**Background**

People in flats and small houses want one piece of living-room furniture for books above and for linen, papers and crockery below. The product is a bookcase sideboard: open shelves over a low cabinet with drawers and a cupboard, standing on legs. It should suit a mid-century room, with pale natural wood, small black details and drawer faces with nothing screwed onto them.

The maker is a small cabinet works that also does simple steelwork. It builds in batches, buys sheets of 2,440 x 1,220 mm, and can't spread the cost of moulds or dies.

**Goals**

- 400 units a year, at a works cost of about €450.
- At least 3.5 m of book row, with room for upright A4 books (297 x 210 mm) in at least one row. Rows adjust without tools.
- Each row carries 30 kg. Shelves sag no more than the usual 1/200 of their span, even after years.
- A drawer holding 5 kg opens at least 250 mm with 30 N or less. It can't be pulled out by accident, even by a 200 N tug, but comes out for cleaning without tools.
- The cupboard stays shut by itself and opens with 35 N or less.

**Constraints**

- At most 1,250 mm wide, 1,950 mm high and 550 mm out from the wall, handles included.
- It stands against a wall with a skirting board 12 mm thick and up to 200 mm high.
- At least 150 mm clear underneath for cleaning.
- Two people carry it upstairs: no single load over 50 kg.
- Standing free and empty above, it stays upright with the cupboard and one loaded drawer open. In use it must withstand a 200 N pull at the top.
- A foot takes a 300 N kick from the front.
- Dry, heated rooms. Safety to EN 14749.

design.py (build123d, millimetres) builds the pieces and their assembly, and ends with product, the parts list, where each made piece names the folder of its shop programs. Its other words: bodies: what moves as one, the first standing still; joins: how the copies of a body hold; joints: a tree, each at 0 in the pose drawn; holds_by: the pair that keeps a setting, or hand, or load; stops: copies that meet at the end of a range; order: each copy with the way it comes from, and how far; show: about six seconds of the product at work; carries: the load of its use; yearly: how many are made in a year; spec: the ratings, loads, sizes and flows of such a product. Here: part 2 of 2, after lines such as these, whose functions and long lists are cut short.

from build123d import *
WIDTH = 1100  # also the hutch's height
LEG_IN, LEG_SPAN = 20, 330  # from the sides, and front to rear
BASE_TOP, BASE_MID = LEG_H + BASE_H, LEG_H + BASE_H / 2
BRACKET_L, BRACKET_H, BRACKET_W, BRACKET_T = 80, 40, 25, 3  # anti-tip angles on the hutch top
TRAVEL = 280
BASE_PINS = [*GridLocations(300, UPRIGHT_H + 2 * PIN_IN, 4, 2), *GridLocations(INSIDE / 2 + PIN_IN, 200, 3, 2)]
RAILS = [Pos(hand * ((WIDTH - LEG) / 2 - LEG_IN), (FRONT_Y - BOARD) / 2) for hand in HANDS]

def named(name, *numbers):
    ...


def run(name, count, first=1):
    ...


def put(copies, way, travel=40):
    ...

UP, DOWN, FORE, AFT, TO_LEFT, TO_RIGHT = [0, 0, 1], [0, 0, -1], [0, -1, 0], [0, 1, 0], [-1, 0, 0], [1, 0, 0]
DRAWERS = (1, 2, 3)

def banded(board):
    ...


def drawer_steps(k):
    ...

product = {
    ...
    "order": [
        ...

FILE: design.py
        put(["@hutch"], UP), {"put": run("Stacking screw", 4), "path": [[0, 0, -40], [0, -450, 0]]},
        put(run("Wall bracket", 2), UP, 50), put(run("Bracket screw", 4), UP),
        put(run("Shelf support", 6) + named("Shelf support", 13, 14), TO_RIGHT), put(run("Shelf support", 6, 7) + named("Shelf support", 15, 16), TO_LEFT),

        # Each shelf goes in above its supports and is lowered onto them
        {"put": run("Shelf", 3), "path": [[0, 0, 10], [0, -300, 0]]}, {"put": [banded("Cupboard shelf-1")], "path": [[0, 0, 10], [0, -450, 0]]},
        {"group": "door", "steps": [
            {"put": [banded("Door-1")]}, put(["Door strip-1"], DOWN), put(["Pull-1"], FORE), put(run("Pull screw", 2), AFT),
            put(["Strike-1"], AFT), put(run("Strike screw", 2), AFT), put(run("Hinge cup", 2) + run("Hinge arm", 2), AFT), put(run("Cup screw", 4), AFT)]},
        # A maker pins the base back while the case is in its clamps, and drives the plate screws with the door open
        put(["@door"], FORE, 100), {"put": run("Plate screw", 4), "path": [[-40, 0, 0], [0, 450, 0]]},
        put(["Base back-1"], AFT), put(run("Panel pin", len(BASE_PINS)), AFT),
        *[drawer_steps(k) for k in DRAWERS],
        *[put([f"@drawer {k}"], FORE, 440) for k in DRAWERS],  # with its button level; this is then turned up
    ],
    "show": [
        {"move": {"drawer 3": TRAVEL}, "seconds": 1},
        {"move": {"drawer 2": 190, "drawer 1": 100}, "seconds": 1},
        {"move": {"door": 100}, "seconds": 1.5},
        {"move": {"drawer 1": 0, "drawer 2": 0, "drawer 3": 0}, "seconds": 1.2},
        {"move": {"door": 0}, "seconds": 1.3},
    ],
    "spec": {"size": [WIDTH, None, BASE_TOP + WIDTH + BRACKET_T], "loads": [
        {"on": "Wall bracket-1", "newtons": 240, "way": AFT},  # its share of a 200 N pull at one end of the top
        {"joint": "drawer 2", "newtons": 200},  # a tug against its stop
        {"on": "Leg-1", "newtons": 300, "way": AFT, "at": [RAILS[0].position.X, RAILS[0].position.Y - LEG_SPAN / 2, 20]},  # a kick
        {"on": "Pull-1", "newtons": 150, "way": DOWN},
        {"on": "Grip strip-1", "newtons": 150, "way": DOWN}]},
    "carries": [  # it stands on its legs; the two brackets, screwed to the wall, keep it from being pulled over
        *[{"on": [board], "newtons": 300} for board in [*run("Shelf", 3), "Hutch bottom-1"]],  # a full row of books on each
        {"on": ["Cupboard shelf-1"], "newtons": 100},
        *[{"on": [bottom], "newtons": 50} for bottom in run("Drawer bottom", 3)],
    ],
}
